Hand-over from the visit to the hire firm.

They rent handling equipment to trade fairs, hotels and warehouses. They want a low four-wheel cargo platform that follows a walking person or repeats a stored route. Hirers are untrained, so it will be loaded off-centre, leaned on and bumped.

What they need:
- It carries 136 kg on a flat area of at least 500 x 700 mm, no more than 350 mm above the floor. Their racks bolt down with M8 screws; they will drill the feet to our pattern.
- It is at most 650 mm wide and 1,100 mm long over everything, however the wheels stand, and under 50 kg, so that two people can lift it.
- It turns round in a 1.2 m aisle and comes alongside a stand without shunting.
- It keeps up at 1.6 m/s, and climbs 1 in 12 ramps and 10 mm door sills fully loaded. One wheel may see 900 N on a bad floor.
- It runs 6 hours on a charge and recharges within 4. Their depots have 36 V equipment.
- From full speed, loaded, it stops within 1.2 m, also down the ramp and also if power fails. It then stays put. Bystanders need a stop button that still works if one contact fails.
- One person can push it aside when it has halted.
- Anything that stands up at the front takes a 300 N shove.
- Spilled drinks and a short shower do no harm.
- The depot changes the battery in 10 minutes with hand tools.

Volume is 200 a year. This is a premium product: days out of service hurt them more than the purchase price, though price still counts.

We have the usual machine shop and sheet-metal shop, with welding and assembly. Outside we can call on foundries, moulders of plastic and rubber, extruders, 3D printing services, platers and painters, gear cutters, and electronics assemblers.

---

**What the floor does to it**

I allow 46 kg for the machine, so 182 kg loaded, or 1,785 N. That is 446 N a wheel on a flat floor with the load centred. On a bad floor a stiff frame can rest on two opposite corners: 893 N each, which is the brief's 900 N. A load set two thirds of the way towards one wheel gives about the same. With friction of 0.7, such a wheel can also be pushed sideways with 630 N at the floor. These two forces pass through everything from tyre to frame.

**Four wheels that all steer**

Coming alongside a stand rules out two driven wheels with castors, which must shunt. Mecanum wheels move sideways, but their small rollers meet a 10 mm sill badly. I steer and drive all four wheels. Each stands exactly under its steering axis, with no trail, so it can turn on the spot. The axes are 398 mm apart across and 648 mm along.

A motor in the hub leaves no chain or gearbox beside the wheel. The tyre is solid rubber, 174 mm across; a 220 mm wheel would lift the deck from 310 to 356 mm, over the limit. A 1 in 12 ramp takes 148 N plus about 36 N of rolling drag, or 4.0 N m a wheel, and the motor is rated at 4.5. At a sill, lifting 446 N over a lever of 40.5 mm takes 18 N m. The wheel's own motor peaks at 12, and a rear wheel's push of 138 N, acting 77 mm above the sill, adds 10.6.

**The fork and its steering**

Two milled aluminium legs hang from a turntable and hold a fixed steel axle. The inner leg is cranked round the brake. If it alone took the side force, its notched top would see 630 N x 102 mm + 780 N x 23 mm = 82 N m, about 140 MPa against a yield of 276. The two M6 screws there resist it over a lever of only 6 mm, so 6.9 kN each, and must be tightened to more than that. The wheel turns on two sealed 6202 bearings. The inner one locates it and the outer one floats under a wave washer.

The steering gearmotor is 66 mm high; in line on the spindle, whose top is at 292 mm, it would push the deck past 350 mm. So the gearmotor stands 92 mm inboard and drives by a toothed belt, 16 to 64 teeth. It gives 0.26 N m x 10 x 4 x 0.8 = 8.3 N m. Scrubbing a 900 N wheel round, with a contact patch 30 mm across, takes 2/3 x 0.7 x 900 x 0.015 = 6.3 N m.

The spindle runs in two 7908 angular-contact bearings 35 mm apart. The side force acts 231 mm below the lower one, so the moment is 146 N m and the lower bearing sees about 4.8 kN. I check that against the static rating of the make we buy. Spacers of equal length let the locknut be drawn up solid without touching the preload.

The wheel's cable climbs a groove in the inner leg to a capsule slip ring inside the spindle's 34 mm bore. A cable loop needs room that the housing lacks. The phase rings carry 15 A, and the motor peaks at 11. From the slip ring's head a fixed cable runs over a tray and out through a notch, gripped by a rubber comb.

**One plate to hold four axes true**

A welded tube frame would need machining afterwards to bring four steering bores into line. I use one 8 mm aluminium plate, laser-cut, with the housings bolted into it. Extruded side rails stiffen it between the wheels, and 8 mm stays and end beams on edge pass both outer sides of each housing. The 4 mm deck lies on top. Eight steel M8 sockets, pressed in from below, end flush with it; their flanges pull against the frame, not the deck. They are closed below, so no water comes through the threads.

The electrics sit on a tray under the plate, and the battery hangs in a cradle below a hatch in the deck. A small second battery, for the switch that releases the brakes, stands at the tray's rear end.

The covers carry no load. The belt covers come to 800 a year and the corner covers to 400 of each hand, so they are moulded in PC-ABS with 3 mm walls and 0.75° of draft. The tower shell is moulded too, although its tool is dear at 200 a year. The two end covers and the sensor dome are sintered in nylon, which saves three more tools.

**Eyes in front of the load**

A sensor tower on the deck would take 110 mm of its length and leave just 700. I hang it on the front face instead, on two 8 mm brackets that run back under the frame. A 300 N shove at its top gives 92 N m. Where the brackets are notched round the end beam, 20.5 mm of depth remains, and the stress is 82 MPa. The tower holds a wide camera, a depth camera, a radar, the computer, a speaker and the stop button. Sixteen ultrasonic sensors in the corners cover the sides. Following and stored routes aren't shown yet: their software has to be written and tried.

**Stopping with the battery gone**

Each wheel has a spring-applied 6 N m brake. Holding on the ramp takes 148 x 0.087 / 4 = 3.2 N m. Moving is harder: four brakes alone give 276 N, which down the ramp leaves 128 N and a stop of 2.3 m. So a relay on each driver board shorts the wheel motor whenever power goes. At full speed the motor makes 22.7 V across an impedance of 2.5 ohm, so 9 A. Heating its 2 ohm winding at 20.6 rad/s then takes 9² x 2 / 20.6, or about 7.8 N m more per wheel. I estimate 0.83 m down the ramp, and 0.95 m when travelling sideways.

With power, motors and brakes together reach about 700 N, the limit of the trailing tyres: 1.79² / (2 x 700 / 182) = 0.42 m on the level. The stop button has two contacts into a two-channel safety relay. It brakes at once and drops the main contactor after 0.5 s.

**Building and mending it**

I buy the motors, brakes, bearings, belts, encoders, slip rings, batteries, relay and sensors. Each wheel is built on its axle. Brake, sleeve and inner leg then slide on over the cable, and the finished fork goes up into its steering housing. Frame parts, corners, tower, belly tray, covers, battery and deck follow.

For a battery, eight hatch screws and four nuts come off. A steering belt is slower: the deck, belt cover, cable tray and locknut come off and the fork slides down out of its bearings, but nothing is pressed.

**Against the brief**

- Deck: met, 560 x 810 mm at 310 mm, with M8 threads. With all 136 kg over one side rail, that rail sees 1,335 x 0.648 / 4 = 216 N m, at most 104 MPa in its web, 79 mm deep and 2 thick, against a yield of 170.
- Width: met, 572 mm with the wheels crosswise, when the tyres stand 6 mm past the deck.
- Length: met, about 955 mm even with the wheels crosswise and the axle ends 35 mm past the deck's ends. Feet could meet them there, so for sideways travel the controller swings them inward. Outward it lets them go no further than 40°, where they are still under the deck: 116 x sin 40° + 7 x cos 40° = 80 of 81 mm. That costs steep diagonal travel and tight curves, for which it turns on the spot.
- Mass: to be weighed. My estimates run from 41 to 46.5 kg, with both batteries. Larger brakes, and stronger motors if the sill needs them, come on top and must add less than 3.5 kg.
- Aisle: met, the turning circle is about 1.03 m. It also drives sideways.
- Speed: met, 1.79 m/s. Ramp: met on four wheels, 4.0 of 4.5 N m. Two would need 8.0 each, under the peak of 12, but for how long they can give it has to be worked out.
- Sill, with the load centred, and 900 N wheel load: the sums hold; to be tested. Off-centre the sill is missed: 893 N takes 36 N m against 22.6. It may pass at a run, but the speed for that, and the blow to wheel and fork, have to be found by trials. To pass from a stand, the motors need a peak of 12 x 36 / 22.6 = 19 N m, and slip rings to match. There are no springs, only tyres and frame twist, and that is the main risk on rough floors.
- Run time: met by the sum with a new pack, and to be tested. Rolling takes 36 N x 1.6 m/s = 58 W at the wheels, and electronics, lamps and brakes about 55. With drives 80% efficient it takes 58 / 0.8 + 55 = 128 W. A 36 V pack of 20 Ah would allow a mean of only 120 W over 6 hours. Ours has seventy cells of 3.5 Ah, ten in series, so 24.5 Ah or 882 Wh, good for 147 W. That leaves 19 W for ramps and steering. A worn pack must be replaced before it falls to 128 / 147 = 87% of its capacity.
- Charging: 24.5 Ah at 8 A is 3.1 hours, plus the taper; to be tested. Whether the depots' 36 V chargers suit a lithium pack, full at 42 V, is still to be asked.
- Stopping: 0.95 m by estimate with all four wheels bearing; to be tested. Without power it is missed on a bad ramp's two: 2 x (6 + 7.8) / 0.087 - 148 = 169 N at most, so 1.7 m or more. The larger brakes must be sized for this too. Holding: met with all four wheels bearing, 3.2 of 6 N m, but missed where a bad ramp leaves only two. They need 148 x 0.087 / 2 = 6.4 N m each and would slip. Brakes of 10 would hold, but they are larger, and the inner leg's crank, the sleeve and the hub's hexagon have to be worked out anew round them.
- Stop button: met, with two monitored channels.
- Pushing aside: possible while a key switch is held turned to open the brakes; to be tested. The shorted motors then drag with about 155 N at 0.5 m/s and rolling adds 36, so a full load moves slowly, and only on the level. The key sits 251 mm above the floor; if one person can't hold it and push, it needs a lever at hand height. Fed from the main battery, the switch would do nothing once that is flat, so it has a small one of its own, which charges from the main one. Its 36 V x 0.8 Ah = 29 Wh keep four brakes of 11 W open for 39 minutes. If it is flat too, each brake must be opened by its two release screws.
- 300 N shove: met at the brackets from the front; a shove from the side, and the tower's 3 mm back and its shell, are to be tested. Unloaded, the machine may tip or roll first. At 41 kg it tips at 402 N x 0.324 / 0.574 = 227 N, sideways at 402 N x 0.199 / 0.574 = 139 N. Even 50 kg on the full 650 mm would stand only 490 N x 0.325 / 0.574 = 277 N sideways. A sign on the tower's back, in sight across an empty deck, forbids leaning on it then, but the miss stays open. From the front a tower 434 mm high would stand the shove, sideways none above the deck, so the hire firm must say whether it counts unloaded.
- Wet: the hatch, hubs, steering and dome are sealed, and the tower's foot is open to drain. The charge socket still lacks a cap. To be tested.
- Battery change: to be timed.
- Price: not costed. Four steering units and four slip rings are the expensive choice here.

Next, as the model that follows lacks these changes:

1. Brakes of 10 N m or more, and the room for them in the fork; release waits for them.
2. Sill speed or stronger motors, the answer on the shove, a cap for the charge socket, then weighing; release waits for these too.

design.py (build123d, millimetres) builds the pieces and their assembly, and ends with product, the parts list, where each made piece names the folder of its shop programs. Its other words: bodies: what moves as one, the first standing still; joins: how the copies of a body hold; joints: a tree, each at 0 in the pose drawn; couples: gears, screws, belts and cables; rolls: how it runs on the floor; cables: drawn only; order: each copy with the way it comes from, and how far; show: about six seconds of the product at work; along: threaded on before the wire is fixed; carries: the load of its use; yearly: how many are made in a year; spec: the ratings, loads, sizes and flows of such a product; drives: what moves each axis; tools: tool points with their payload. Part 1 of 4:

FILE: design.py
"""A following flatbed on four steered hub-motor wheels, with a sensor tower at its front (-y)."""

import functools
import math

from build123d import *


# ---------------------------------------------------------------- fasteners
PITCH = {3: 0.5, 4: 0.7, 5: 0.8, 6: 1, 8: 1.25}
CLEAR = {3: 3.4, 4: 4.5, 5: 5.5, 6: 6.6}
CAP_HEAD = {3: (5.5, 2.5), 4: (7, 3), 6: (10, 5)}  # ISO 4762: across, key
BUTTON_HEAD = {3: (5.7, 1.65, 2), 4: (7.6, 2.2, 2.5), 5: (9.5, 2.75, 3)}  # ISO 7380: across, high, key
SINK_HEAD = {3: (6.72, 2), 4: (8.96, 2.5), 5: (11.2, 3), 6: (13.44, 4)}  # ISO 10642: across, key
SINK = {3: 6.8, 4: 9.1, 5: 11.3, 6: 13.6}
INSERT_L = {3: 5, 4: 6}
STANDOFF_D, STANDOFF_L, STUD_D, STUD_L = 4.2, 8, 4, 15
PLAY = 0.06  # off the diameter of a spigot
LEAD_IN = 0.5
EDGE_BREAK = 0.3  # on cut edges that a hand meets
GAP = 0.3  # between covers
WALL = 3
DRAFT, RIB_DRAFT = 0.75, 0.55  # the moulded covers' walls lean by so much
SHUT_OFF = 3  # the lean of edges where a mould's halves shut on each other
ROOT_R, RIB_ROOT_R = WALL / 2, WALL / 4  # a moulding's inside corners are round: between walls, and at ribs and bosses
ROOT_SUNK, ROOT_PAST = 0.03, 2  # a round on a curved wall runs out just inside it, and a room rises past the round on the step above
LEAN, RIB_LEAN, SHUT_LEAN = (math.tan(math.radians(angle)) for angle in (DRAFT, RIB_DRAFT, SHUT_OFF))

# ---------------------------------------------------------------- deck and frame
DECK_W, DECK_L, DECK_R, DECK_T, DECK_TOP, DECK_EDGE = 560, 810, 38, 4, 310, 1
EDGE = 81  # from a steering axis to the deck's edges
AXIS_X, AXIS_Y = DECK_W / 2 - EDGE, DECK_L / 2 - EDGE
HATCH_X, HATCH_Y, HATCH_R, HATCH_GAP = 260, 161, 28, 0.6
HATCH_TAB, HATCH_BAY, HATCH_JOG = (85, 117, 168), (58, 156), 8  # the seam steps round the screws
LIGHT_W, LIGHT_H, LIGHT_OPEN = 10, 6, 124
FRAME_T, FRAME_TOP = 8, DECK_TOP - DECK_T
FRAME_Z = FRAME_TOP - FRAME_T
BAY_X, BAY_Y, WINDOW_R = 233, 146, 16
END_WINDOW = [(228, 180), (228, 236), (196, 266), (144, 266), (144, 362)]
RESISTOR_PAD = [(38, END_WINDOW[-1][1]), (38, 300)]  # a tongue in the front window leads the braking resistor's heat into the frame
GASKET_GROOVE, GASKET = (12, 1), (9, 1.5)  # under the hatch's seam: wide, deep; the foam is squeezed by a third
MOUNT_D, MOUNT_FLANGE, MOUNT_FLANGE_T, MOUNT_THREAD, MOUNT_DEEP = 13, 17, 5, 8, 12  # M8 payload points, closed below
MOUNT_PRESS, MOUNT_KNURL = 0.04, 6  # knurled where it sits in the frame


def both(points):
    """The points and their mirror images to the left."""
    return [(s * x, y) for x, y in points for s in ((1, -1) if x else (1,))]


def fourfold(points):
    """The points mirrored into all four quarters."""
    return [(x, s * y) for x, y in both(points) for s in ((1, -1) if y else (1,))]


def polar(radius, angle):
    return radius * math.cos(math.radians(angle)), radius * math.sin(math.radians(angle))


def circle_of(radius, count, start=0):
    return [polar(radius, start + k * 360 / count) for k in range(count)]


MOUNTS = fourfold([(116, 374), (249, 242)])
DECK_SCREWS = fourfold([(255, 380), (137, 374), (249, 262), (40, 165)])
HATCH_SCREWS = fourfold([(249, 118), (101, 158)])
JACK_HOLES, JACK_THREAD = HATCH_SCREWS[:2], 6  # two of the hatch's holes are tapped: M6 screws lift it there

# ---------------------------------------------------------------- rails, cross members, belly
COVER_TOP, BAND_Z, BELLY_TOP, POD_Z = FRAME_TOP - LIGHT_H, 269, 219, 189
COVER_END, RECESS = 115, 25  # a corner cover's reach from its axis; the step under the top band
RAIL_L = 2 * (AXIS_Y - COVER_END - GAP)
RAIL_OUT, RAIL_WEB, RAIL_IN = DECK_W / 2, DECK_W / 2 - RECESS, 235
RAIL_WALL, RAIL_TOP_T, RAIL_FOOT_T, RAIL_SCREW_X = 2, 6, 5, 243
RAIL_SCREWS_Y, BELLY_SCREWS_Y = (-50, 50), (-170, -85, 0, 85, 170)
BEAM_T, BEAM_AT = 8, 48  # stays and end beams pass both outer sides of each steering housing, so far from its axis
STAY_X, BEAM_Y = AXIS_X + BEAM_AT, AXIS_Y + BEAM_AT
STAY_EDGE, STAY_HEAD = [(92, 18), (185, 38), (250, 38), (280, 32), (341, 16)], 253  # along, and deep under the frame
STAY_SCREWS_Y, STAY_PROPS_Y = (100, 140, 195), (274, 334)  # through the rail, and beside the housing
BEAM_EDGE, BEAM_SCREWS_X = [(86, 20), (106, 28), (140, 28), (216, 16)], (20, 96, 148, 210)
CROSS_L, CROSS_H, CROSS_T, SHORT_THREAD = 466, 25, 8, 8
CROSS_SCREWS_X, CRADLE_SCREW_X = (-215, -150, -70, 70, 150, 215), 45
BELLY_T, BELLY_X, BELLY_Y, BELLY_NOSE, BELLY_FILL = 1.5, 253, 185, 376, (185, 300)
CRADLE_T, CRADLE_W, CRADLE_L, CRADLE_LIP, CRADLE_BEND = 2, 150, 284, 32, 2
CRADLE_H, CRADLE_WINDOW, CRADLE_WINDOW_Y = FRAME_Z - CROSS_H - BELLY_TOP, (96, 110, 10), 65

# ---------------------------------------------------------------- electrics on the belly
BATTERY, BATTERY_STUDS, EAR_T = (118, 272, 72), fourfold([(67, 100)]), 3
FUSE_AT, CONTACTOR_AT, BUS_AT, RELAY_AT = (118, 0), (190, 0), (-165, 0), (0, 250)  # all fuses lie under the hatch
EAR_PITCH, BUS_PITCH, RELAY_PITCH = 66, 110, 132
RESERVE_AT, RESERVE_PITCH, RESERVE = (0, 319), 92, (34, 78, 60)  # the release switch's own battery: ten small cells on end
STUDS = BATTERY_STUDS + [(x, y + s * EAR_PITCH / 2) for x, y in (FUSE_AT, CONTACTOR_AT) for s in (1, -1)]
STUDS += [(x + s * pitch / 2, y) for (x, y), pitch in ((BUS_AT, BUS_PITCH), (RELAY_AT, RELAY_PITCH), (RESERVE_AT, RESERVE_PITCH)) for s in (1, -1)]
RESISTOR_Y, RESISTOR_PITCH = -332, 58
RESISTOR_SCREWS = both([(RESISTOR_PITCH / 2, RESISTOR_Y)])
BOARD_T, BOARD_R, BOARD_INSET, BOARD_HOLE = 1.6, 3, 5, 3.2
DRIVER_SIZE, DRIVER_AT = (120, 100), (165, 95)
MAIN_SIZE, MAIN_AT = (100, 100), (0, -250)
BOARD_Z = BELLY_TOP - BELLY_T + STANDOFF_L
DRIVER_PLUGS = {
    "wheel": (-24, 35), "wheel sensors": (-42, 41), "steering": (24, 35), "steering sensors": (42, 41), "brake": (-54, 12), "sonar": (-54, 27), "angle": (54, 29),
    "power": (54, 13), "bus in": (-36, -44), "bus out": (36, -44),
}
MAIN_PLUGS = {
    "link": (-40, 34), "resistor": (-41, 12), "supply": (-14, 40), "coil": (13, 42), "bus out": (30, 42), "bus in": (-5, 19), "relay": (-43, -24), "release": (-33, -25),
    "heat": (-31, -42), "computer": (-14, -39), "power": (14, -42), "light": (30, -42),
}
CROWN_PLUGS = {"computer": (0, 17.5), "button": (-18.5, 0)}


def board_holes(size):
    return fourfold([(x, size[1] / 2 - BOARD_INSET) for x in (size[0] / 2 - BOARD_INSET, 0)])


STANDOFFS = [(x + u, y + v) for (x, y), size in [*((at, DRIVER_SIZE) for at in fourfold([DRIVER_AT])), (MAIN_AT, MAIN_SIZE)] for u, v in board_holes(size)]

# ---------------------------------------------------------------- covers; z from the pod's underside, x and y from the steering axis
POD_H, BAND_H, COVER_H = BELLY_TOP - POD_Z, BAND_Z - POD_Z, COVER_TOP - POD_Z
POD_R, POD_TAPER, POD_EDGE = 81, 5.5, 4
POD_TIP, POD_TIP_R, POD_NOSE_R = (-123, -5), 21.5, 40
CHAMFER_AT, CHAMFER_BLEND = 68, 20
SCOOP = [(POD_R + 1.5, 35), (POD_R + 19.5, 52)]  # under the corner, the wall runs in to the pod
POD_SPLIT, POD_LUG = 100, (80, 77)  # along the belt
SONAR_AT, SONAR_Z, SONAR_D, SLEEVE_D, SONAR_DEEP = (-29, 5), 65, 14, 16.5, 11
SONAR_BODY, SONAR_BACK, HOLDER_FOOT, HOLDER_ARM, HOLDER_BARB = 20.6, 19, (30, 26, 1.5), (10, 1.2), 0.7
VENT, VENT_AT = (14, 6), (-6, 26)  # in the side of each pod
RIB_BOSS, STEP_BOSS, RIB_T, LUG_T = (51, 24), (63, -107), 1.5, 2.5
END_RIDGES, END_RELIEF = [(52.5, POD_H, BAND_H), (EDGE - WALL, BAND_H, COVER_H)], 4  # the parting climbs each wall's open end: where it starts across it, from, to
COVER_BOSSES = [RIB_BOSS, RIB_BOSS[::-1], STEP_BOSS, STEP_BOSS[::-1]]
BOSS_D, BOSS_L, SMALL_BOSS_D = 10, 12, 8
END_HALF, END_FLOOR = AXIS_X - COVER_END - GAP, 49
END_BOSS, END_FOOT = (70, AXIS_Y + STEP_BOSS[0]), (45, 366)
CHEEK_HOLE, CHEEK_HOLE_AT = 6, (13, 27)
RELEASE_Z, RELEASE_HEAD, RELEASE_BACK = 32, (22, 1.5), -36  # the key switch that opens the brakes while its key is held turned
RELEASE_WELL, RELEASE_DEEP = (21, 18), 12  # it lies in a well of the rear cover: radii at mouth and floor
TOWER_NOTCH = [(62, COVER_TOP + 1), (62, 266), (35, 234)]  # behind the tower

# ---------------------------------------------------------------- steering; z from the spindle's foot
STEER_Z = 200
STEER_RANGE, STEER_STOP, TOE = 100, 110, 5
BELT_PITCH, BELT_W, BELT_T, BELT_LINE = 5, 15, 1.7, 0.57  # HTD 5M, 400 long
PULLEY_TEETH, PINION_TEETH, BELT_CENTRES, GROOVE_D, GROOVE_DEEP = 64, 16, 92, 3.2, 2.2
GROOVE_FLARE = (5, 1.6)  # the cutter that breaks the teeth's edges, and how far outside them it stands
PULLEY_R, PINION_R = (round(n * BELT_PITCH / math.tau - BELT_LINE, 2) for n in (PULLEY_TEETH, PINION_TEETH))
PULLEY_Z, PULLEY_H, PULLEY_WEB, PULLEY_CUP, PULLEY_BORE = 2.5, 16, 4, 76, 48
STOP_PIN_D, STOP_PIN_L, STOP_PIN_R, STOP_PIN_DEEP, STOP_PIN_ANGLE = 5, 16, 44, 10.5, 45
STEER_BEARING, STEER_RING, BEARING_SPAN = (40, 62, 12), 47, 35  # 7908; outside of its inner ring
PLATE_Z, PLATE_T, PLATE_BORE, PLATE_RING_R, PLATE_EAR_R, PLATE_END_R = 20, 5, 50, 41, 49, 30
LOWER_Z = PLATE_Z + PLATE_T
UPPER_Z = LOWER_Z + BEARING_SPAN
SEAT_TOP = UPPER_Z + STEER_BEARING[2]
ONE_WAY = [s * angle for angle in (20, 90, 150) for s in (1, -1)]  # six screws at these angles fit in one position only
FLANGE_D, FLANGE_T, SHOULDER_D, SPINDLE_BORE, SPINDLE_SCREWS = 72, 6, 46, 34, [polar(30, angle) for angle in ONE_WAY]
CODE_RING, LOCKNUT, LOCKNUT_PITCH = (50, 8), (58, 11), 1.5  # GUK 8, M40 x 1.5
FLUTE_D, FLUTE_AT, FLUTE_Z = 4, (20.5, 0), SEAT_TOP + 1  # keys the code ring to the spindle
LOCKNUT_Z = SEAT_TOP + CODE_RING[1]
SPINDLE_TOP, RELIEF_D, RELIEF_W = LOCKNUT_Z + LOCKNUT[1] + 1, 37.6, 3
HOUSING_TOP, HOUSING_D, HOUSING_HEAD, HOUSING_ROOM, HOUSING_LIP, HOUSING_LIP_T = FRAME_Z - STEER_Z, 78, 86, 80, 56, 4
HOUSING_FLANGE, HOUSING_FLATS, HOUSING_FLANGE_T, HOUSING_PILOT = 120, 87, 8, 1.5
CABLE_NOTCH, NOTCH_ANGLES = 18, (45, -45)  # through the flange; the cables leave by the one that points along the robot
NOTCH_CABLES = {"brake": (5.5, 1.6), "wheel": (0, 5.5), "angle": (-6, 2.5)}  # place and size
COMB_T, COMB_SEAT, COMB_GRIP = 8, 4.8, 0.9
WAIST_D, WAIST = 70, (42, 64)
HOUSING_SCREWS, PLATE_SCREWS, PLATE_THREAD = circle_of(53, 4, 45), [polar(35, angle) for angle in ONE_WAY], 11
READER_SCREWS, READER_T, READER_THREAD = [polar(34.5, a) for a in (-17, 17)], 3.5, 6
# The housing has no room for a loop that a moving cable would last in: a slip ring in the spindle carries the wheel's 13 cores, and no cable flexes.
CAPSULE_D, CAPSULE_ENDS, CAPSULE_HEAD, CAPSULE_OUTLET = 25, (18, 104), 22, 100  # its fixed case, with a square head and sockets in the head's side
CAPSULE_FLANGE, CAPSULE_SHAFT, CAPSULE_JOURNAL, CAPSULE_SOCKET = (48, 2), 16, 12, (14, 24, 9)  # its rotor, screwed under the spindle
CAPSULE_SCREWS, CAPSULE_THREAD = circle_of(21, 3), 5
CAPSULE_BEARING = (20, 22, 26)
TRAY_Z, TRAY_T, TRAY_R, TRAY_EAR, TRAY_PLAY = SPINDLE_TOP + 1, 2, 29.5, 4.5, 0.4  # covers the locknut, and keeps the slip ring's head from turning
TRAY_ANGLES, TRAY_POST_R, TRAY_THREAD = (78, 180, -78), 34.5, 7
TRAY_POSTS = [polar(TRAY_POST_R, angle) for angle in TRAY_ANGLES]
GEARBOX_D, GEARBOX_L, GEARBOX_PILOT, MOTOR_D, MOTOR_L, MOTOR_SHAFT = 52, 32, 24, 60, 34, 10
MOTOR_SCREWS, TENSION = circle_of(21, 4), 1.5  # the slots' travel to each side
PINION_HUB, PINION_KEY, MOTOR_WASHER = 8, (3, 16, 1.2), (4.3, 9, 0.8)  # the key: wide, long, proud

# ---------------------------------------------------------------- turntable; z as for the steering
TABLE_D, TABLE_TOP, TABLE_UNDER = 132, 2, POD_Z - STEER_Z
TABLE_CROWN = [(52, -21), (56, -16.5), (58, -16), (58, TABLE_UNDER)]
TABLE_THREAD, TABLE_POCKETS, TABLE_POCKET_ARC = 12, [(50.5, 20, 10), (47, 12, 19)], 100  # radius, wide, deep
TABLE_WELL = (50, 18)  # across, deep
CHANNEL_W, CHANNEL_DEEP, CHANNEL_DROP = 8, 10, (-58, -44)  # for the wheel's cable

# ---------------------------------------------------------------- fork and wheel; z outboard along the axle, y up
TYRE_R, TYRE_W = 87, 49
TYRE_STRETCH, TYRE_SQUEEZE = 4, 2  # as moulded, its bore is so much smaller than the rim and its foot so much wider
LEG_W, LEG_T, LEG_IN, LEG_EDGE, LEG_TOP = 36, 12, 49, 2.5, POD_Z - TYRE_R
CRANK, CRANK_Y, CRANK_R = 23, 35, 3
LEG_SCREW_X, LEG_THREAD, LEG_SINK_D, LEG_SINK_DEEP = 11, 16, 11, 6.5
LEG_SCREWS = fourfold([(LEG_IN + LEG_T / 2, LEG_SCREW_X)])
FOOT_IN = -LEG_IN - CRANK  # the inner leg's faces at the axle
FOOT_OUT = FOOT_IN - LEG_T
GROOVE_W, GROOVE_DEPTH, GROOVE_FROM, GROOVE_NOTCH, WAY_W, WAY_TOP = 8, 8, 17, 5, 6, 19
SPARE_HOLES, SPARE_THREAD = both([(12, 40)]), 6  # two M3 threads that stay open
LEG_CABLES, LEG_CABLE_Z, LEG_BED = {"wheel": -1, "brake": 2.9}, -57.5, (58, 90, 6)  # in the groove, bedded in silicone: from, to, deep
BRAKE_SCREWS, BRAKE_SINK_D, BRAKE_SINK_DEEP = both([(11.5, 17)]), 6, 3.5
WHEEL_BEARING, WHEEL_RING, RING_LAND = (15, 35, 11), 21.4, 29  # 6202; outside of its inner ring, inside of its outer
BEARING_PRESS, BEARING_SLIP, FLOAT = 0.02, 0.02, 0.5  # tight in the turning covers, sliding on the axle; the outer one floats
CIRCLIP, CIRCLIP_GROOVE, CIRCLIP_BOSS = (30.2, 1.5), (37, 1.6), (42, 3.5)  # DIN 472, 35 x 1.5
AXLE_D, AXLE_BODY, AXLE_COLLAR, AXLE_THREAD, AXLE_PITCH, AXLE_FLATS = 15, 20, 24, 14, 1.5, 10
AXLE_END, SOCKET_DEEP, AXLE_RELIEF, WAY_FLOOR, WAY_END = -116, 8, (11.6, 3), 1, -9
INNER_SEAT, OUTER_SEAT = -25, 21  # the bearings' inner faces
STATOR_HUB, KEY, KEY_AT = (-3, 16), (6, 14, 3.5), 6.5  # DIN 6885: wide, long, deep
STATOR_PLAY, SLEEVE_OD, AXLE_PIN, SLEEVE_SLOT = 0.04, 22, 13, 5
SLEEVE_FLANGE = (28, 4)  # the axle nut is drawn to 40 N m: 14 kN, which this flange and the washer spread at 40 MPa on the leg
RIM_D, RIM_BORE, RIM_W, RIM_THREAD, RIM_GROOVE = 128, 108, 36, 9, (114, 12)
HUB_D, HUB_FLANGE, HUB_CONE, HUB_FACE, HUB_ROOM, HUB_SPIGOT = 136, 22, (56, 50), 33, 100, 2.5
HUB_SCREWS = circle_of(60, 6, 30)
HUB_POCKET, HUB_POCKET_TO, HUB_RIB, HUB_POCKET_R = (25, 48), 30, 4, 6.5
CAP_D, CAP_Z, CAP_T, CAP_SCREWS, CAP_THREAD = 47, 35, 3, circle_of(20.5, 6, 30), 7
WAVE_T, SEAL, INNER_SEAL = 1.2, (SLEEVE_OD, 28, 4), (20, 26, 4)
DRIVE_BOSS, DRIVE_BOSS_Z, DRIVE_HEX, DRIVE_HEX_Z, DRIVE_BORE = 66, -39.5, 32, -49, 21
BRAKE_D, BRAKE_PLATE_D, BRAKE_DISC_D = 66, 74, 56
BRAKE_POT, BRAKE_DISC, BRAKE_PLATE = -53, (-48.5, -44.5), (-44.3, -41)
BRAKE_TAB, BRAKE_TAB_SCREWS = (32, 1.5, 20), both([(13, -54), (13, -61)])  # from the pressure plate, under the leg's crank: wide, thick, long
STATOR_R, STACK, COIL_END, YOKE, SLOTS, POLES, AIR_GAP = 48.5, 26, 18, (26, 31), 27, 30, 0.5
NUT_WASHER = (15, 28, 2.5)

# ---------------------------------------------------------------- tower; from the centre of its foot, on its back
TOWER_AT = (0, -DECK_L / 2 - 0.5, 300)
TOWER_DEPTH, TOWER_HALF, TOWER_HIGH, TOWER_EDGE = 102.5, 77, 197, 3
CHIN_Z, CHIN_R, CREASE_Z, FACE_TILT, BROW = -15.5, 52, 36, 16.7, 81
CHEEK = [(CHIN_R, CHIN_Z), (52.5, 35), (55, 65), (60, 94), (66.5, 122), (74, 156), (76, 182)]  # the front outline: half width, height
FACE = Plane((0, -TOWER_DEPTH, CREASE_Z), (1, 0, 0), (0, -math.cos(math.radians(FACE_TILT)), math.sin(math.radians(FACE_TILT))))
CHIN = Plane((0, -TOWER_DEPTH, CHIN_Z), (1, 0, 0), (0, -1, 0))
GRILLE_R, GRILLE_HOLES, GRILLE_D = 32.5, 12, 11
MESH_D, MESH_T, SPEAKER_SCREWS, SPEAKER_BOSS = 80, 0.4, circle_of(45, 4, 45), 9.5
STOP_AT, WELL_R, WELL_DEEP, STOP_D = (-21.5, 34), (27, 20.5), 20, 22  # 22.3 panel hole
WELL_ROOT_R = 0.6  # in the well's floor, round the legend disc
POWER_AT, POWER_D, JACK_AT, JACK_D, PANEL_PLAY = (30.5, 47), 19, (29.5, 16), 11, 0.3
BACK_T, BACK_MOUTH = 3, TOWER_HALF - WALL + GAP
BACK_SEAL, BACK_SEAL_GAP = (3, 5, 1.5), 2  # an L round the back's edge: thick there, and the width and thickness of its bonded leg; squeezed by a third
BACK_R = BACK_MOUTH - BACK_SEAL_GAP
BACK_BOSSES, POST_L = both([(56, 157), (0, 257)]), 85
BACK_SCREWS = BACK_BOSSES + [(x, CHIN_Z + z) for x, z in SPEAKER_SCREWS[:2]]
TOWER_WAY, TOWER_WAY_Z = 25, -40
BRACKET_X, BRACKET_T, BRACKET_DEEP, BRACKET_END, BRACKET_HIGH, BRACKET_REACH = 57, 8, 24, 13, 137, 240
BRACKET_KEEL = [(6, BRACKET_DEEP), (20, 42), (48, 42), (110, 20)]  # it dips under the end beam: along, and deep
BRACKET_SCREWS_Y, TOWER_SCREWS_Z = (-387, -172), (25, 75, 125)
TOWER_SCREWS = both([(BRACKET_X, z) for z in TOWER_SCREWS_Z])
COMPUTER, COMPUTER_Z, COMPUTER_SCREWS = (88, 100, 26), 150, fourfold([(38, 44)])
SIGN, SIGN_Z = (64, 80, 0.3), 150  # on the back, between the computer's screws

DOME_AT, DOME_RIM, DOME_RIM_H, DOME_MOUTH, FACE_MOUTH = 154, (74.5, 92), 8, (64, 80), (50, 68)
# top (y, z), bottom (y, z), half width, height of the widest line, fullness below it, lean of the wall
DOME_ROWS = [
    ((-39.5, 271), (-89.5, 103), 70, 0.5, 2, 20),
    ((-59.5, 269.5), (-97.5, 112), 64, 0.47, 2.1, 25),
    ((-76.5, 266), (-103, 122), 57, 0.43, 2.3, 32),
    ((-94, 260), (-107, 132.5), 50, 0.38, 2.6, 42),
    ((-109, 248.5), (-109, 142), 43, 0.34, 2.8, 70),
]
DOME_FULL = 2.1
FLAT = Plane.XZ.offset(-DOME_ROWS[-1][0][0])
DOME_SCREWS, DOME_SEAT, DOME_WELL = both([(39, 215.5), (61, 156), (45, 100)]), 13, (4.8, 0.16)  # the wells' radius and flare
DOME_PEGS, PEG_D = both([(27, 83)]), 4
DOME_SEAL_LINE, DOME_GROOVE, DOME_SEAL = (69, 85), (4, 2), (3, 3)  # under the rim, outside screws and pegs: wide, deep; squeezed by a third
DOME_WASHER = (4.3, 9, 0.8)  # seals each screw's hole
DEPTH_Z, DEPTH_EYES, EYE_D, LENS_Z, LENS_D, GLASS_T = 208, (-25, -4, 25), 12.5, 231, 15, 1.5
BEZEL = 1.2  # the chamfer round each window
RADAR, RADAR_Z = (56, 38), 173
CARRIER_Y, CARRIER_T, CARRIER_WAY = -90, 3, 9
CARRIER_EDGE = [(31, 150), (43, 163), (43, 205), (29, 233), (14, 242)]
CARRIER_SCREWS = both([(37, 172), (23, 226)])
SENSOR_SCREWS = {"depth": both([(22, DEPTH_Z)]), "wide": both([(9.5, LENS_Z)]), "radar": both([(22, RADAR_Z)])}
CROWN_TILT = 15
CROWN = Plane((0, -76.5, 266), (1, 0, 0), (0, -math.sin(math.radians(CROWN_TILT)), math.cos(math.radians(CROWN_TILT))))
KEY_D, KEY_HEAD, KEY_SEAT, PIP_R, PIPS, PIP_D = 19, 25, 2, 18.5, 12, 5.5
PIP_HOLE = 6.4  # room for all twelve pips between two printed pieces; clear silicone fills it
KEY_SEAL, KEY_GROOVE = 1.5, (23, 1.1)  # the O-ring under the follow button's head, and its groove: across, deep
CROWN_PAD, CROWN_D, GUIDE_T, GUIDE_COLLAR = 10, 46, 2, (25, 2.4)
CROWN_BOARD_Z = -CROWN_PAD - GUIDE_T - GUIDE_COLLAR[1] - BOARD_T
CROWN_PEG, CROWN_PEG_HOLE = (0, -13.5), 2.4

UP, DOWN = (Align.CENTER, Align.CENTER, Align.MIN), (Align.CENTER, Align.CENTER, Align.MAX)


# ================================================================ features
def level(z):
    return Plane.XY.offset(z)


def underside(z):
    """A face that looks down; x as in the piece."""
    return Plane((0, 0, z), (1, 0, 0), (0, 0, -1))


def broken(corners):
    """A profile of (radius, z) points; a third number chamfers that corner."""
    points = []
    for k, (r, z, *size) in enumerate(corners):
        if not size:
            points.append((r, z))
            continue
        before = corners[k - 1][:2] if k else None
        after = corners[k + 1][:2] if k + 1 < len(corners) else None
        for other in (before, after):
            length = math.dist(other, (r, z))
            points.append((r + (other[0] - r) * size[0] / length, z + (other[1] - z) * size[0] / length))
    return points


def closed(corners):
    """The same for a profile that runs all round."""
    return broken([corners[-1][:2], *corners, corners[0][:2]])[1:-1]


def section(corners):
    """Half the section of a round piece, to revolve about z."""
    with BuildSketch(Plane.XZ) as half:
        with BuildLine():
            Polyline(closed(corners), close=True)
        make_face()
    return half.sketch


def ring(bore, outside, z0, z1, edge=0):
    """The section of a plain ring or disc."""
    size = (edge,) if edge else ()
    inner = size if bore else ()
    return [(bore / 2, z0, *inner), (outside / 2, z0, *size), (outside / 2, z1, *size), (bore / 2, z1, *inner)]


def tapped(d, depth):
    """A blind thread with its core hole, at the present locations."""
    Hole(d / 2, depth)
    Hole((d - PITCH[d]) / 2, depth + 3 * PITCH[d])


def sunk(d, depth=None):
    """A clearance hole for a countersunk screw."""
    CounterSinkHole(CLEAR[d] / 2, SINK[d] / 2, depth, counter_sink_angle=90)


def insert_hole(d, depth):
    Cylinder((d + 1) / 2, depth, align=DOWN, mode=Mode.SUBTRACT)


def boss(d, height, align=DOWN):
    """A moulded boss, d across at its free end."""
    wide = d / 2 + height * RIB_LEAN
    Cone(*((wide, d / 2) if align == DOWN else (d / 2, wide)), height, align=align)


def hull(circles):
    """The taut line round circles (x, y, radius) that are listed anticlockwise."""
    spans = []
    for (x0, y0, r0), (x1, y1, r1) in zip(circles, circles[1:] + circles[:1]):
        a = math.atan2(y1 - y0, x1 - x0) - math.acos((r0 - r1) / math.hypot(x1 - x0, y1 - y0))
        spans.append((a, (x0 + r0 * math.cos(a), y0 + r0 * math.sin(a)), (x1 + r1 * math.cos(a), y1 + r1 * math.sin(a))))
    with BuildSketch() as outline:
        with BuildLine():
            for (a, start, end), following in zip(spans, spans[1:] + spans[:1]):
                Line(start, end)
                TangentArc(end, following[1], tangent=(-math.sin(a), math.cos(a)))
        make_face()
    return outline.sketch


def rounded(points, radius):
    """A polygon with all its corners rounded."""
    with BuildSketch() as outline:
        with BuildLine():
            Polyline(points, close=True)
        face = make_face(mode=Mode.PRIVATE).face()
        add(face if face.normal_at().Z > 0 else -face)
        if radius:
            fillet(outline.vertices(), radius)
    return outline.sketch


def symmetric(points):
    """A right half and its mirror image, as one run of points."""
    return [*points, *((-x, y) for x, y in reversed(points))]


# ================================================================ places
CORNERS = {"front right": (1, -1), "front left": (-1, -1), "rear left": (-1, 1), "rear right": (1, 1)}
SIGNS = list(CORNERS.values())
POD_TURN = {(1, 1): 0, (-1, 1): 90, (-1, -1): 180, (1, -1): 270}
ALONG_BELT = 225  # from a cover's x to the steering motor


def pod_at(sign, z=POD_Z):
    """A corner cover's place: its x and y point out of the corner."""
    return Pos(sign[0] * AXIS_X, sign[1] * AXIS_Y, z) * Rot(0, 0, POD_TURN[sign])


def steer_at(sign):
    """A steering unit's place: its x points to the motor."""
    return pod_at(sign, STEER_Z) * Rot(0, 0, ALONG_BELT)


def fork_at(sign):
    """A fork's place: its x points outboard."""
    return Pos(sign[0] * AXIS_X, sign[1] * AXIS_Y, STEER_Z) * Rot(0, 0, 90 - 90 * sign[0] - TOE * sign[0] * sign[1])


def axle_at(sign):
    """A wheel's place: its z points outboard, its y up."""
    return fork_at(sign) * Plane((0, 0, TYRE_R - STEER_Z), (0, 1, 0), (1, 0, 0)).location


def carried(place, points):
    return [tuple(round(v, 3) for v in (place * Pos(x, y)).position)[:2] for x, y in points]


FRAME_SUNK = {  # the screws that go down through the frame
    "housing": [p for s in SIGNS for p in carried(pod_at(s), HOUSING_SCREWS)],
    "corner": [p for s in SIGNS for p in carried(pod_at(s), COVER_BOSSES)],
    "end": [(x, s * y) for s in (-1, 1) for x, y in both([END_BOSS])],
    "rail": [(s * RAIL_SCREW_X, y) for s in (1, -1) for y in RAIL_SCREWS_Y],
    "cross": [(x, s * HATCH_Y) for s in (-1, 1) for x in CROSS_SCREWS_X],
    "bracket": both([(BRACKET_X, y) for y in BRACKET_SCREWS_Y]),
    "stay": fourfold([(STAY_X, y) for y in STAY_SCREWS_Y]),
    "prop": fourfold([(STAY_X, y) for y in STAY_PROPS_Y] + [(x, BEAM_Y) for x in BEAM_SCREWS_X]),
}
FRAME_SUNK_D = dict.fromkeys(FRAME_SUNK, 4) | {"housing": 6}
FRAME_SUNK_Z = dict.fromkeys(FRAME_SUNK, FRAME_T) | {"cross": FRAME_T - GASKET_GROOVE[1]}  # these lie under the gasket
BELLY_SCREWS = [(s * RAIL_SCREW_X, y) for s in (1, -1) for y in BELLY_SCREWS_Y] + fourfold([END_FOOT])
CRADLE_SCREWS = fourfold([(CRADLE_SCREW_X, HATCH_Y)])


# ================================================================ deck and frame
def hatch_outline(grow=0.0):
    (tab_from, tab_to, tab_y), (bay_to, bay_y) = HATCH_TAB, HATCH_BAY
    seam = [(tab_to + HATCH_JOG, HATCH_Y), (tab_to, tab_y), (tab_from, tab_y), (tab_from - HATCH_JOG, HATCH_Y), (bay_to + HATCH_JOG, HATCH_Y), (bay_to, bay_y)]
    rear = symmetric([(HATCH_X, HATCH_Y), *seam])
    with BuildSketch() as outline:
        Polygon(*rear, *((-x, -y) for x, y in rear), align=None)
        fillet([v for v in outline.vertices() if abs(v.X) < HATCH_X - 1], HATCH_JOG)
        fillet([v for v in outline.vertices() if abs(v.X) > HATCH_X - 1], HATCH_R)
        if grow:
            offset(amount=grow)
    return outline.sketch


def deck_blank():
    with BuildSketch() as blank:
        RectangleRounded(DECK_W, DECK_L, DECK_R)
        add(hatch_outline(HATCH_GAP), mode=Mode.SUBTRACT)
        with Locations(*MOUNTS):
            Circle(MOUNT_D / 2 + GAP, mode=Mode.SUBTRACT)
    return blank.sketch


def make_deck():
    with BuildPart() as deck:
        extrude(deck_blank(), DECK_T)
        chamfer(deck.faces().sort_by(Axis.Z)[-1].outer_wire().edges(), DECK_EDGE)
        with Locations(level(DECK_T)), Locations(*DECK_SCREWS):
            sunk(4)
    return deck.part


def make_hatch():
    with BuildPart() as hatch:
        extrude(hatch_outline(), DECK_T)
        with Locations(level(DECK_T)):
            with Locations(*HATCH_SCREWS):
                sunk(4)
            with Locations(*JACK_HOLES):
                Hole(JACK_THREAD / 2)
    return hatch.part


def seam_band(width):
    """A band that lies half under the hatch and half under the deck."""
    with BuildSketch() as band:
        add(hatch_outline((HATCH_GAP + width) / 2))
        add(hatch_outline((HATCH_GAP - width) / 2), mode=Mode.SUBTRACT)
    return band.sketch


def make_hatch_gasket():
    """Closes the seam from below, so that the deck drains over its edge"""
    with BuildPart() as gasket:
        extrude(seam_band(GASKET[0]), GASKET[1])
    return gasket.part


def frame_blank():
    """One plate carries deck, rails and all four steering units"""
    with BuildSketch() as blank:
        RectangleRounded(DECK_W - 2 * LIGHT_W, DECK_L - 2 * LIGHT_W, DECK_R - LIGHT_W)
        RectangleRounded(2 * BAY_X, 2 * BAY_Y, WINDOW_R, mode=Mode.SUBTRACT)
        for turn, window in ((0, END_WINDOW), (180, END_WINDOW + RESISTOR_PAD)):
            add(rounded(symmetric(window), WINDOW_R), rotation=turn, mode=Mode.SUBTRACT)
        with Locations(*fourfold([(AXIS_X, AXIS_Y)])):
            Circle(HOUSING_HEAD / 2 + GAP, mode=Mode.SUBTRACT)
    return blank.sketch


def make_frame():
    with BuildPart() as frame:
        extrude(frame_blank(), FRAME_T)
        extrude(level(FRAME_T) * seam_band(GASKET_GROOVE[0]), -GASKET_GROOVE[1], mode=Mode.SUBTRACT)
        with Locations(level(FRAME_T)):
            with Locations(*MOUNTS):
                Hole(MOUNT_D / 2)
            with Locations(*DECK_SCREWS, *HATCH_SCREWS, *RESISTOR_SCREWS):
                Hole(4 / 2)
        for use, points in FRAME_SUNK.items():
            with Locations(level(FRAME_SUNK_Z[use])), Locations(*points):
                sunk(FRAME_SUNK_D[use])
    return frame.part


MOUNT_TOP, MOUNT_CORE = FRAME_T + DECK_T, 6.8
MOUNT_FLOOR = MOUNT_TOP - MOUNT_DEEP - 2
MOUNT_SECTION = [
    (0, -MOUNT_FLANGE_T), (MOUNT_FLANGE / 2, -MOUNT_FLANGE_T, 0.3), (MOUNT_FLANGE / 2, 0), ((MOUNT_D + MOUNT_PRESS) / 2, 0), ((MOUNT_D + MOUNT_PRESS) / 2, MOUNT_TOP, LEAD_IN),
    (MOUNT_THREAD / 2, MOUNT_TOP, 0.6), (MOUNT_THREAD / 2, MOUNT_TOP - MOUNT_DEEP), (MOUNT_CORE / 2, MOUNT_TOP - MOUNT_DEEP), (MOUNT_CORE / 2, MOUNT_FLOOR), (0, MOUNT_FLOOR - 1.24),
]


def make_payload_mount():
    with BuildPart() as mount:
        revolve(section(MOUNT_SECTION), Axis.Z)
    return mount.part


def rail_profile():
    """Flush with the deck above, stepped back below. Its x is the robot's, its y is up."""
    ledge = RAIL_OUT - LIGHT_W + GAP
    outside = [
        (RAIL_OUT, BAND_Z), (RAIL_OUT, COVER_TOP), (ledge, COVER_TOP), (ledge, FRAME_Z), (RAIL_IN, FRAME_Z), (RAIL_IN, FRAME_Z - RAIL_TOP_T),
        (RAIL_WEB - RAIL_WALL, FRAME_Z - RAIL_TOP_T), (RAIL_WEB - RAIL_WALL, BELLY_TOP + RAIL_FOOT_T), (RAIL_IN, BELLY_TOP + RAIL_FOOT_T), (RAIL_IN, BELLY_TOP),
        (RAIL_WEB, BELLY_TOP), (RAIL_WEB, BAND_Z),
    ]
    low, high = BAND_Z + RAIL_WALL, FRAME_Z - RAIL_WALL
    hollow = [(RAIL_WEB, low), (RAIL_OUT - RAIL_WALL, low), (RAIL_OUT - RAIL_WALL, high), (RAIL_WEB, high)]
    with BuildSketch() as profile:
        with Locations((-RAIL_SCREW_X, -BELLY_TOP)):
            add(rounded(outside, 0.6))
            add(rounded(hollow, 2), mode=Mode.SUBTRACT)
    return profile.sketch


def make_side_rail():
    with BuildPart() as rail:
        extrude(Plane.XZ * rail_profile(), RAIL_L / 2, both=True)
        with Locations(*((0, y, FRAME_Z - BELLY_TOP) for y in RAIL_SCREWS_Y)):
            Hole(4 / 2, RAIL_TOP_T + 1)
        with Locations(*((STAY_X - RAIL_SCREW_X, s * y, FRAME_Z - BELLY_TOP) for y in STAY_SCREWS_Y for s in (1, -1))):
            Hole(CLEAR[4] / 2, RAIL_TOP_T + 1)
        with Locations(*((0, y, RAIL_FOOT_T) for y in BELLY_SCREWS_Y)):
            Hole(4 / 2, RAIL_FOOT_T + 1)
    return rail.part


def stay_blank():
    """Carries the rail's depth on past the steering axis. Its x is the robot's y, its y is up from the frame"""
    start, end = STAY_EDGE[0][0], STAY_EDGE[-1][0]
    return rounded([*((y, -deep) for y, deep in STAY_EDGE), (end, 0), (STAY_HEAD + 3, 0), (STAY_HEAD, -RAIL_TOP_T), (start, -RAIL_TOP_T)], 1)


def beam_blank():
    """Ties left to right at the wheels, and steps under two payload mounts. Its y is up from the frame"""
    x, half, under = MOUNTS[0][0], MOUNT_FLANGE / 2 + 1, -MOUNT_FLANGE_T - 1
    top = [(BEAM_EDGE[-1][0], 0), (x + half + 3, 0), (x + half, under), (x - half, under), (x - half - 3, 0)]
    return rounded(symmetric([*((along, -deep) for along, deep in BEAM_EDGE), *top]), 1)


STAY_HOLES = [*((y, -RAIL_TOP_T) for y in STAY_SCREWS_Y), *((y, 0) for y in STAY_PROPS_Y)]
BEAM_HOLES = both([(x, 0) for x in BEAM_SCREWS_X])


def beam(blank, holes):
    """A plate that stands on edge under the frame, tapped in its top."""
    with BuildPart() as plate:
        extrude(blank, BEAM_T)
        with Locations(*(Plane((along, up, BEAM_T / 2), z_dir=(0, 1, 0)) for along, up in holes)):
            tapped(4, SHORT_THREAD)
    return plate.part


def make_frame_stay():
    return beam(stay_blank(), STAY_HOLES)


def make_end_beam():
    return beam(beam_blank(), BEAM_HOLES)


CROSS_HOLES = [(x, 1) for x in CROSS_SCREWS_X] + [(s * CRADLE_SCREW_X, -1) for s in (1, -1)]  # from above, from below


def make_cross_member():
    with BuildPart() as member:
        Box(CROSS_L, CROSS_T, CROSS_H)
        with Locations(*(Plane((x, 0, side * CROSS_H / 2), z_dir=(0, 0, side)) for x, side in CROSS_HOLES)):
            tapped(4, SHORT_THREAD)
    return member.part


def comb_blank():
    """Grips a corner's three cables where they leave the steering housing"""
    with BuildSketch() as blank:
        Rectangle(CABLE_NOTCH, HOUSING_FLANGE_T, align=(Align.CENTER, Align.MIN))
        for at, d in NOTCH_CABLES.values():
            with Locations((at, COMB_SEAT)):
                Circle(COMB_GRIP * d / 2, mode=Mode.SUBTRACT)
                Rectangle(0.6 * d, HOUSING_FLANGE_T, align=(Align.CENTER, Align.MIN), mode=Mode.SUBTRACT)
    return blank.sketch


def make_cable_comb():
    with BuildPart() as comb:
        extrude(comb_blank(), COMB_T)
    return comb.part


def belly_blank():
    """Closes the underside between the pods, leaves the corner covers their way out, and carries the electrics."""
    along, across = carried(Rot(0, 0, -ALONG_BELT), [POD_TIP])[0]
    with BuildSketch() as blank:
        RectangleRounded(2 * BELLY_X, 2 * BELLY_Y, 5)
        RectangleRounded(2 * RAIL_IN, RAIL_L, 5)
        RectangleRounded(2 * END_HALF, 2 * BELLY_NOSE, 5)
        Rectangle(2 * BELLY_FILL[0], 2 * BELLY_FILL[1])
        for sign in SIGNS:
            add(pod_at(sign, 0) * pod_outline(-1), mode=Mode.SUBTRACT)
            with Locations(pod_at(sign, 0) * BELTWISE):
                Rectangle(2 * along, 2 * (abs(across) + POD_TIP_R + 1), mode=Mode.SUBTRACT)
        for points, d in ((BELLY_SCREWS, CLEAR[4]), (STUDS, STUD_D), (STANDOFFS, STANDOFF_D)):
            with Locations(*points):
                Circle(d / 2, mode=Mode.SUBTRACT)
    return blank.sketch


def make_belly_tray():
    with BuildPart() as tray:
        extrude(belly_blank(), BELLY_T)
    return tray.part


def cradle_windows():
    with BuildSketch() as windows:
        with Locations((0, CRADLE_WINDOW_Y), (0, -CRADLE_WINDOW_Y)):
            RectangleRounded(*CRADLE_WINDOW)
    return windows.sketch


def make_battery_cradle():
    """Hangs the battery from the cross members"""
    half, t = CRADLE_L / 2, CRADLE_T
    outside, inside = [(half, 0), (half, CRADLE_H - t), (half + CRADLE_LIP, CRADLE_H - t)], [(half + CRADLE_LIP, CRADLE_H), (half - t, CRADLE_H), (half - t, t)]
    with BuildPart() as cradle:
        with BuildSketch(Plane.YZ) as side:
            Polygon(*symmetric(outside + inside), align=None)
            for corners, radius in (((outside[0], inside[1]), CRADLE_BEND + t), ((outside[1], inside[2]), CRADLE_BEND)):
                fillet([v for v in side.vertices() if any(math.dist((abs(v.X), v.Y), c) < 0.01 for c in corners)], radius)
        extrude(amount=CRADLE_W / 2, both=True)
        with Locations(*BATTERY_STUDS, *CRADLE_SCREWS):
            Cylinder(5 / 2, 3 * CRADLE_H, mode=Mode.SUBTRACT)
        extrude(cradle_windows(), t, mode=Mode.SUBTRACT)
    return cradle.part


# ================================================================ covers
def pod_outline(inset=0.0):
    nose = polar(BELT_CENTRES, ALONG_BELT)
    return hull([(0, 0, POD_R - inset), (*POD_TIP, POD_TIP_R - inset), (*nose, POD_NOSE_R - inset), (*POD_TIP[::-1], POD_TIP_R - inset)])


def corner_section(z, wall, chamfered):
    """A corner in plan at a height, with its draft. Inside a wall it runs on past the cover's open ends."""
    draft = (COVER_H - z) * LEAN
    inset, slope = wall + draft, RECESS / (COVER_END - CHAMFER_AT)
    edge, end = EDGE - inset, draft - COVER_END - 4 * wall
    start = -CHAMFER_AT + inset * math.tan(math.atan(slope) / 2)
    side = [(start, edge), (end, edge - slope * (start - end))] if chamfered else [(end, edge)]
    with BuildSketch(level(z)) as outline:
        Polygon((edge, edge), *side, (end, end), *((y, x) for x, y in reversed(side)), align=None)
        fillet([v for v in outline.vertices() if min(v.X, v.Y) > 0], DECK_R - inset)
        if chamfered:
            fillet([v for v in outline.vertices() if abs(min(v.X, v.Y) - start) < 0.01], CHAMFER_BLEND - inset)
    return outline.sketch


def pod_body(wall=0.0):
    """A pod, or with a wall the room in it."""
    past = ROOT_PAST if wall else 0
    with BuildPart() as pod:
        loft([level(wall) * pod_outline(POD_TAPER + wall), level(POD_H + wall + past) * pod_outline(wall - past * POD_TAPER / POD_H)], ruled=True)
        fillet(pod.edges().group_by(Axis.Z)[0], POD_EDGE - wall / 2)
    return pod.part


def corner_storey(heights, wall, chamfered):
    """A corner between two heights; the room in it is rounded at its floor."""
    with BuildPart() as storey:
        loft([corner_section(z + wall, wall, chamfered) for z in heights], ruled=True)
        if wall:
            plain = storey.part
            fillet(storey.edges().group_by(Axis.Z)[0], ROOT_R)
            if chamfered:  # over the scoop it has no floor
                add(plain & Box(COVER_END, COVER_END, COVER_H, align=Align.MIN, mode=Mode.PRIVATE))
    return storey.part


def pod_cove():
    """The round between the pod and the ledge that stands out over it."""
    with BuildPart() as cove:
        add(pod_body())
        with Locations(level(POD_H)):
            Box(4 * COVER_END, 4 * COVER_END, 1, align=UP)
        fillet([e for e in cove.edges() if abs(e.center().Z - POD_H) < 0.01 and e.length < 2 * COVER_END], ROOT_R)
        loft([corner_section(z, 0, True) for z in (POD_H - WALL, POD_H)], ruled=True, mode=Mode.INTERSECT)
        Box(COVER_END, COVER_END, COVER_H, align=Align.MIN, mode=Mode.SUBTRACT)
    return cove.part


def corner_body(wall=0.0):
    """A corner's outer body, or with a wall the room in it."""
    with BuildPart() as body:
        add(corner_storey((POD_H, BAND_H + (ROOT_PAST if wall else 0)), wall, True))
        with BuildSketch(Plane.XZ):
            (r0, z0), (r1, z1) = SCOOP
            Polygon((POD_R - wall, POD_H + wall), (r1 + 9, POD_H + wall), (r1 + 9, z1 + wall / 2), (r1 - wall, z1 + wall / 2), (r0 - wall, z0 + wall / 2), align=None)
        revolve(axis=Axis.Z, revolution_arc=90, mode=Mode.SUBTRACT)
        add(corner_storey((BAND_H, COVER_H), wall, False))
        if not wall:
            steps = [f for f in body.faces().filter_by(Plane.XY) if abs(f.center().Z - BAND_H) < 0.01]
            fillet([e for f in steps for e in f.edges() - f.edges().filter_by(Axis.X) - f.edges().filter_by(Axis.Y)], ROOT_R)  # along the recesses
            add(pod_cove())
        add(pod_body(wall))
        for x, y in ((1, 0), (0, 1)):
            split(bisect_by=Plane((x * (EDGE - wall), y * (EDGE - wall), COVER_H), z_dir=(x, y, -LEAN)), keep=Keep.BOTTOM)
    return body.part


BELTWISE = Rot(0, 0, ALONG_BELT)
POD_SEAM = Plane((POD_SPLIT, 0, POD_H), z_dir=(1, 0, -SHUT_LEAN))  # along the belt

POD_LUGS = [(POD_LUG[0], s * POD_LUG[1]) for s in (1, -1)]
TABLE_HOLE, BOSS_TOP, SONAR_FACE = TABLE_D + 3, FRAME_Z - POD_Z, EDGE - (COVER_H - SONAR_Z) * LEAN
SONARS = [Plane((SONAR_FACE, at, SONAR_Z), (0, 1, 0), (1, 0, 0)).location for at in SONAR_AT] + [Plane((at, SONAR_FACE, SONAR_Z), (-1, 0, 0), (0, 1, 0)).location for at in SONAR_AT]
SONAR_SEATS = [spot * Rot(DRAFT, 0, 0) for spot in SONARS]  # square to the wall
DIAGONAL = Plane((0, 0, 0), z_dir=(1, -1, 0))


def vent():
    with BuildSketch(Plane.YZ.offset(EDGE - 3 * WALL)) as slot:
        with Locations(VENT_AT):
            RectangleRounded(*VENT, 1.5)
    return slot.sketch


def under_bosses():
    """The room over the turntable's opening, up to the ribs' bosses. It leans in, with a flat along each rib's edge."""
    with BuildPart() as room:
        for z in (WALL, BOSS_TOP - BOSS_L):
            with BuildSketch(level(z)):
                RegularPolygon(TABLE_HOLE / 2 - GAP - (z - WALL) * SHUT_LEAN, 60)
        loft(ruled=True)
    return room.part


RIB_ROWS = [  # height, and the radius of the round wall there; from the scoop up the rib stands on the flat wall
    (WALL, POD_R - POD_TAPER - WALL), (POD_H + WALL, POD_R - WALL), (SCOOP[0][1] + WALL / 2, SCOOP[0][0] - WALL), (SCOOP[0][1] + 2, math.inf), (BOSS_TOP, math.inf),
]


def rib_section(z, radius):
    """A rib in plan at a height, with its root rounded into the wall."""
    (x, y), half, flat = RIB_BOSS, RIB_T / 2 + (BOSS_TOP - z) * RIB_LEAN, EDGE - WALL - (COVER_H - z) * LEAN
    root = [(min(flat, math.sqrt(radius**2 - at**2)) + ROOT_SUNK, at) for at in (y - half - RIB_T, y - half, y + half, y + half + RIB_T)]
    with BuildSketch(level(z)) as outline:
        Polygon((x, y - half), root[1], root[0], *((u + 1, v) for u, v in (root[0], root[3])), root[3], root[2], (x, y + half), align=None)
        fillet([v for v in outline.vertices() if v.X > x + 1 and abs(v.Y - y) < half + 1], RIB_ROOT_R)
    return outline.sketch


def cover_ribs():
    """A rib down each wall carries a boss over the turntable's opening"""
    with BuildPart() as ribs:
        loft([rib_section(*row) for row in RIB_ROWS], ruled=True)
        add(under_bosses(), mode=Mode.SUBTRACT)
        with Locations((*RIB_BOSS, BOSS_TOP)):
            boss(BOSS_D, BOSS_L)
        mirror(about=DIAGONAL)
    return ribs.part


def end_ridge(across, foot, z):
    """Where the parting crosses a wall's open end at this height."""
    return across + (z - foot - WALL) * SHUT_LEAN, (COVER_H - z) * LEAN - COVER_END


def end_reliefs():
    """Inside each open end a chamfer widens upward, so that the mould shuts on a lean while the seam stays upright"""
    with BuildPart() as reliefs:
        for across, foot, top in END_RIDGES:
            for z in (foot + WALL, top + WALL + 1):
                with BuildSketch(level(z)):
                    with Locations(end_ridge(across, foot, z)):
                        Polygon((1, -1), (-END_RELIEF, END_RELIEF), (-END_RELIEF, -1), align=None)
            loft(ruled=True)
        mirror(about=DIAGONAL)
    return reliefs.part


@functools.cache
def make_corner_cover_a():
    """Front left and rear right. It slides on from outside, round the fork."""
    step_boss = BOSS_TOP - BAND_H - WALL
    with BuildPart() as cover:
        add(corner_body())
        add(corner_body(WALL), mode=Mode.SUBTRACT)
        split(bisect_by=Plane(BELTWISE * POD_SEAM.location), keep=Keep.BOTTOM)
        with Locations(BELTWISE):
            Box(POD_SPLIT, TABLE_HOLE, 4 * WALL, align=(Align.MIN, Align.CENTER, Align.CENTER), mode=Mode.SUBTRACT)
            with Locations(underside(0)), Locations(*POD_LUGS):
                sunk(3, WALL + 1)
        Cylinder(TABLE_HOLE / 2, 4 * WALL, mode=Mode.SUBTRACT)
        add(end_reliefs(), mode=Mode.SUBTRACT)
        add(cover_ribs())
        with Locations(level(BOSS_TOP)):
            with Locations(*COVER_BOSSES[:2]):
                insert_hole(4, BOSS_L - 2)
            with Locations(*COVER_BOSSES[2:]):
                boss(BOSS_D - 1, step_boss)
                Cone(5 / 2 - step_boss * RIB_LEAN, 5 / 2, step_boss, align=DOWN, mode=Mode.SUBTRACT)
                insert_hole(4, INSERT_L[4])
        fillet([e for e in cover.edges().filter_by(GeomType.CIRCLE) if abs(e.arc_center.Z - BAND_H - WALL) < 0.01 and abs(e.radius - BOSS_D / 2) < 1], RIB_ROOT_R)
        with Locations(*SONARS):
            Hole(SLEEVE_D / 2, WALL + 1)
        extrude(vent(), 3 * WALL, mode=Mode.SUBTRACT)
    return cover.part


def make_corner_cover_b():
    """Front right and rear left."""
    with BuildPart() as cover:
        add(make_corner_cover_a())
        mirror(about=DIAGONAL, mode=Mode.REPLACE)
    return cover.part


BELT_SEAM, LUG_H, BELT_RIM = POD_SEAM.offset(GAP), INSERT_L[3] + 3, POD_H - BELLY_T - 2 * GAP


def make_belt_cover():
    """The pod's floor and inboard wall; it slides off along the belt, its x, under the belly"""
    with BuildPart() as cover:
        add(pod_body(), rotation=(0, 0, -ALONG_BELT))
        add(pod_body(WALL), rotation=(0, 0, -ALONG_BELT), mode=Mode.SUBTRACT)
        split(bisect_by=BELT_SEAM)
        split(bisect_by=level(BELT_RIM), keep=Keep.BOTTOM)
        with BuildSketch():
            with Locations((POD_SPLIT + 1, 0)):
                Rectangle(POD_SPLIT - 20, TABLE_HOLE - 2 * GAP, align=(Align.MAX, Align.CENTER))
            Circle(TABLE_HOLE / 2, mode=Mode.SUBTRACT)
        extrude(amount=WALL)
        with BuildSketch(level(WALL + LUG_H)):
            with Locations(*((x, y - math.copysign(BOSS_L, y)) for x, y in POD_LUGS)):
                Rectangle(LUG_T, 2 * BOSS_L)
        extrude(amount=-LUG_H, taper=-DRAFT)
        with Locations(level(WALL + LUG_H)), Locations(*POD_LUGS):
            boss(SMALL_BOSS_D, LUG_H)
            insert_hole(3, LUG_H)
    return cover.part


def make_end_cover(front):
    """Between two corner covers. Its face lies at y = 0 and looks to +y; z is from the belly."""
    high, boss_top, face = COVER_TOP - BELLY_TOP, FRAME_Z - BELLY_TOP, DECK_L / 2
    bosses, feet = (both([(x, y - face)]) for x, y in (END_BOSS, END_FOOT))
    with BuildPart() as cover:
        Box(2 * END_HALF, RECESS + WALL, boss_top - GAP, align=(Align.CENTER, Align.MAX, Align.MIN))
        with Locations((0, -WALL, WALL)):
            Box(2 * (END_HALF - WALL), RECESS, high, align=(Align.CENTER, Align.MAX, Align.MIN), mode=Mode.SUBTRACT)
        Box(2 * END_HALF, END_FLOOR, WALL, align=(Align.CENTER, Align.MAX, Align.MIN))
        with Locations((0, 0, high)):
            Box(2 * END_HALF, LIGHT_W - GAP, WALL, align=(Align.CENTER, Align.MAX, Align.MAX))
        with BuildSketch(level(boss_top)):
            with Locations(*bosses):
                Circle(BOSS_D / 2)
                Rectangle(BOSS_D, face - END_BOSS[1] - 1, align=(Align.CENTER, Align.MIN))
        extrude(amount=-BOSS_L)
        with Locations(*feet):
            Cylinder(BOSS_D / 2, BOSS_L, align=UP)
        with Locations(level(boss_top)), Locations(*bosses):
            insert_hole(4, BOSS_L - 2)
        with Locations(*((x, y, BOSS_L - 2) for x, y in feet)):
            insert_hole(4, BOSS_L - 2)
        with BuildSketch(Plane.YZ):
            with Locations((-CHEEK_HOLE_AT[0], CHEEK_HOLE_AT[1])):
                SlotOverall(CHEEK_HOLE + 3, CHEEK_HOLE, rotation=90)
        extrude(amount=END_HALF, both=True, mode=Mode.SUBTRACT)
        if front:
            extrude(Plane.XZ * rounded([(x, z - BELLY_TOP) for x, z in symmetric(TOWER_NOTCH)], 0), LIGHT_W + 1, both=True, mode=Mode.SUBTRACT)
        else:
            mouth, floor = RELEASE_WELL
            with Locations(Plane((0, 0, RELEASE_Z), z_dir=(0, 1, 0))):
                Cone(floor + WALL, mouth + WALL, RELEASE_DEEP + WALL, align=DOWN)
                Cone(floor, mouth, RELEASE_DEEP, align=DOWN, mode=Mode.SUBTRACT)
                Hole((POWER_D + PANEL_PLAY) / 2, RELEASE_DEEP + WALL + 1)
    return cover.part


def make_front_cover():
    return make_end_cover(True)


def make_rear_cover():
    return make_end_cover(False)


# ================================================================ steering
LIP_TOP = SEAT_TOP + HOUSING_LIP_T
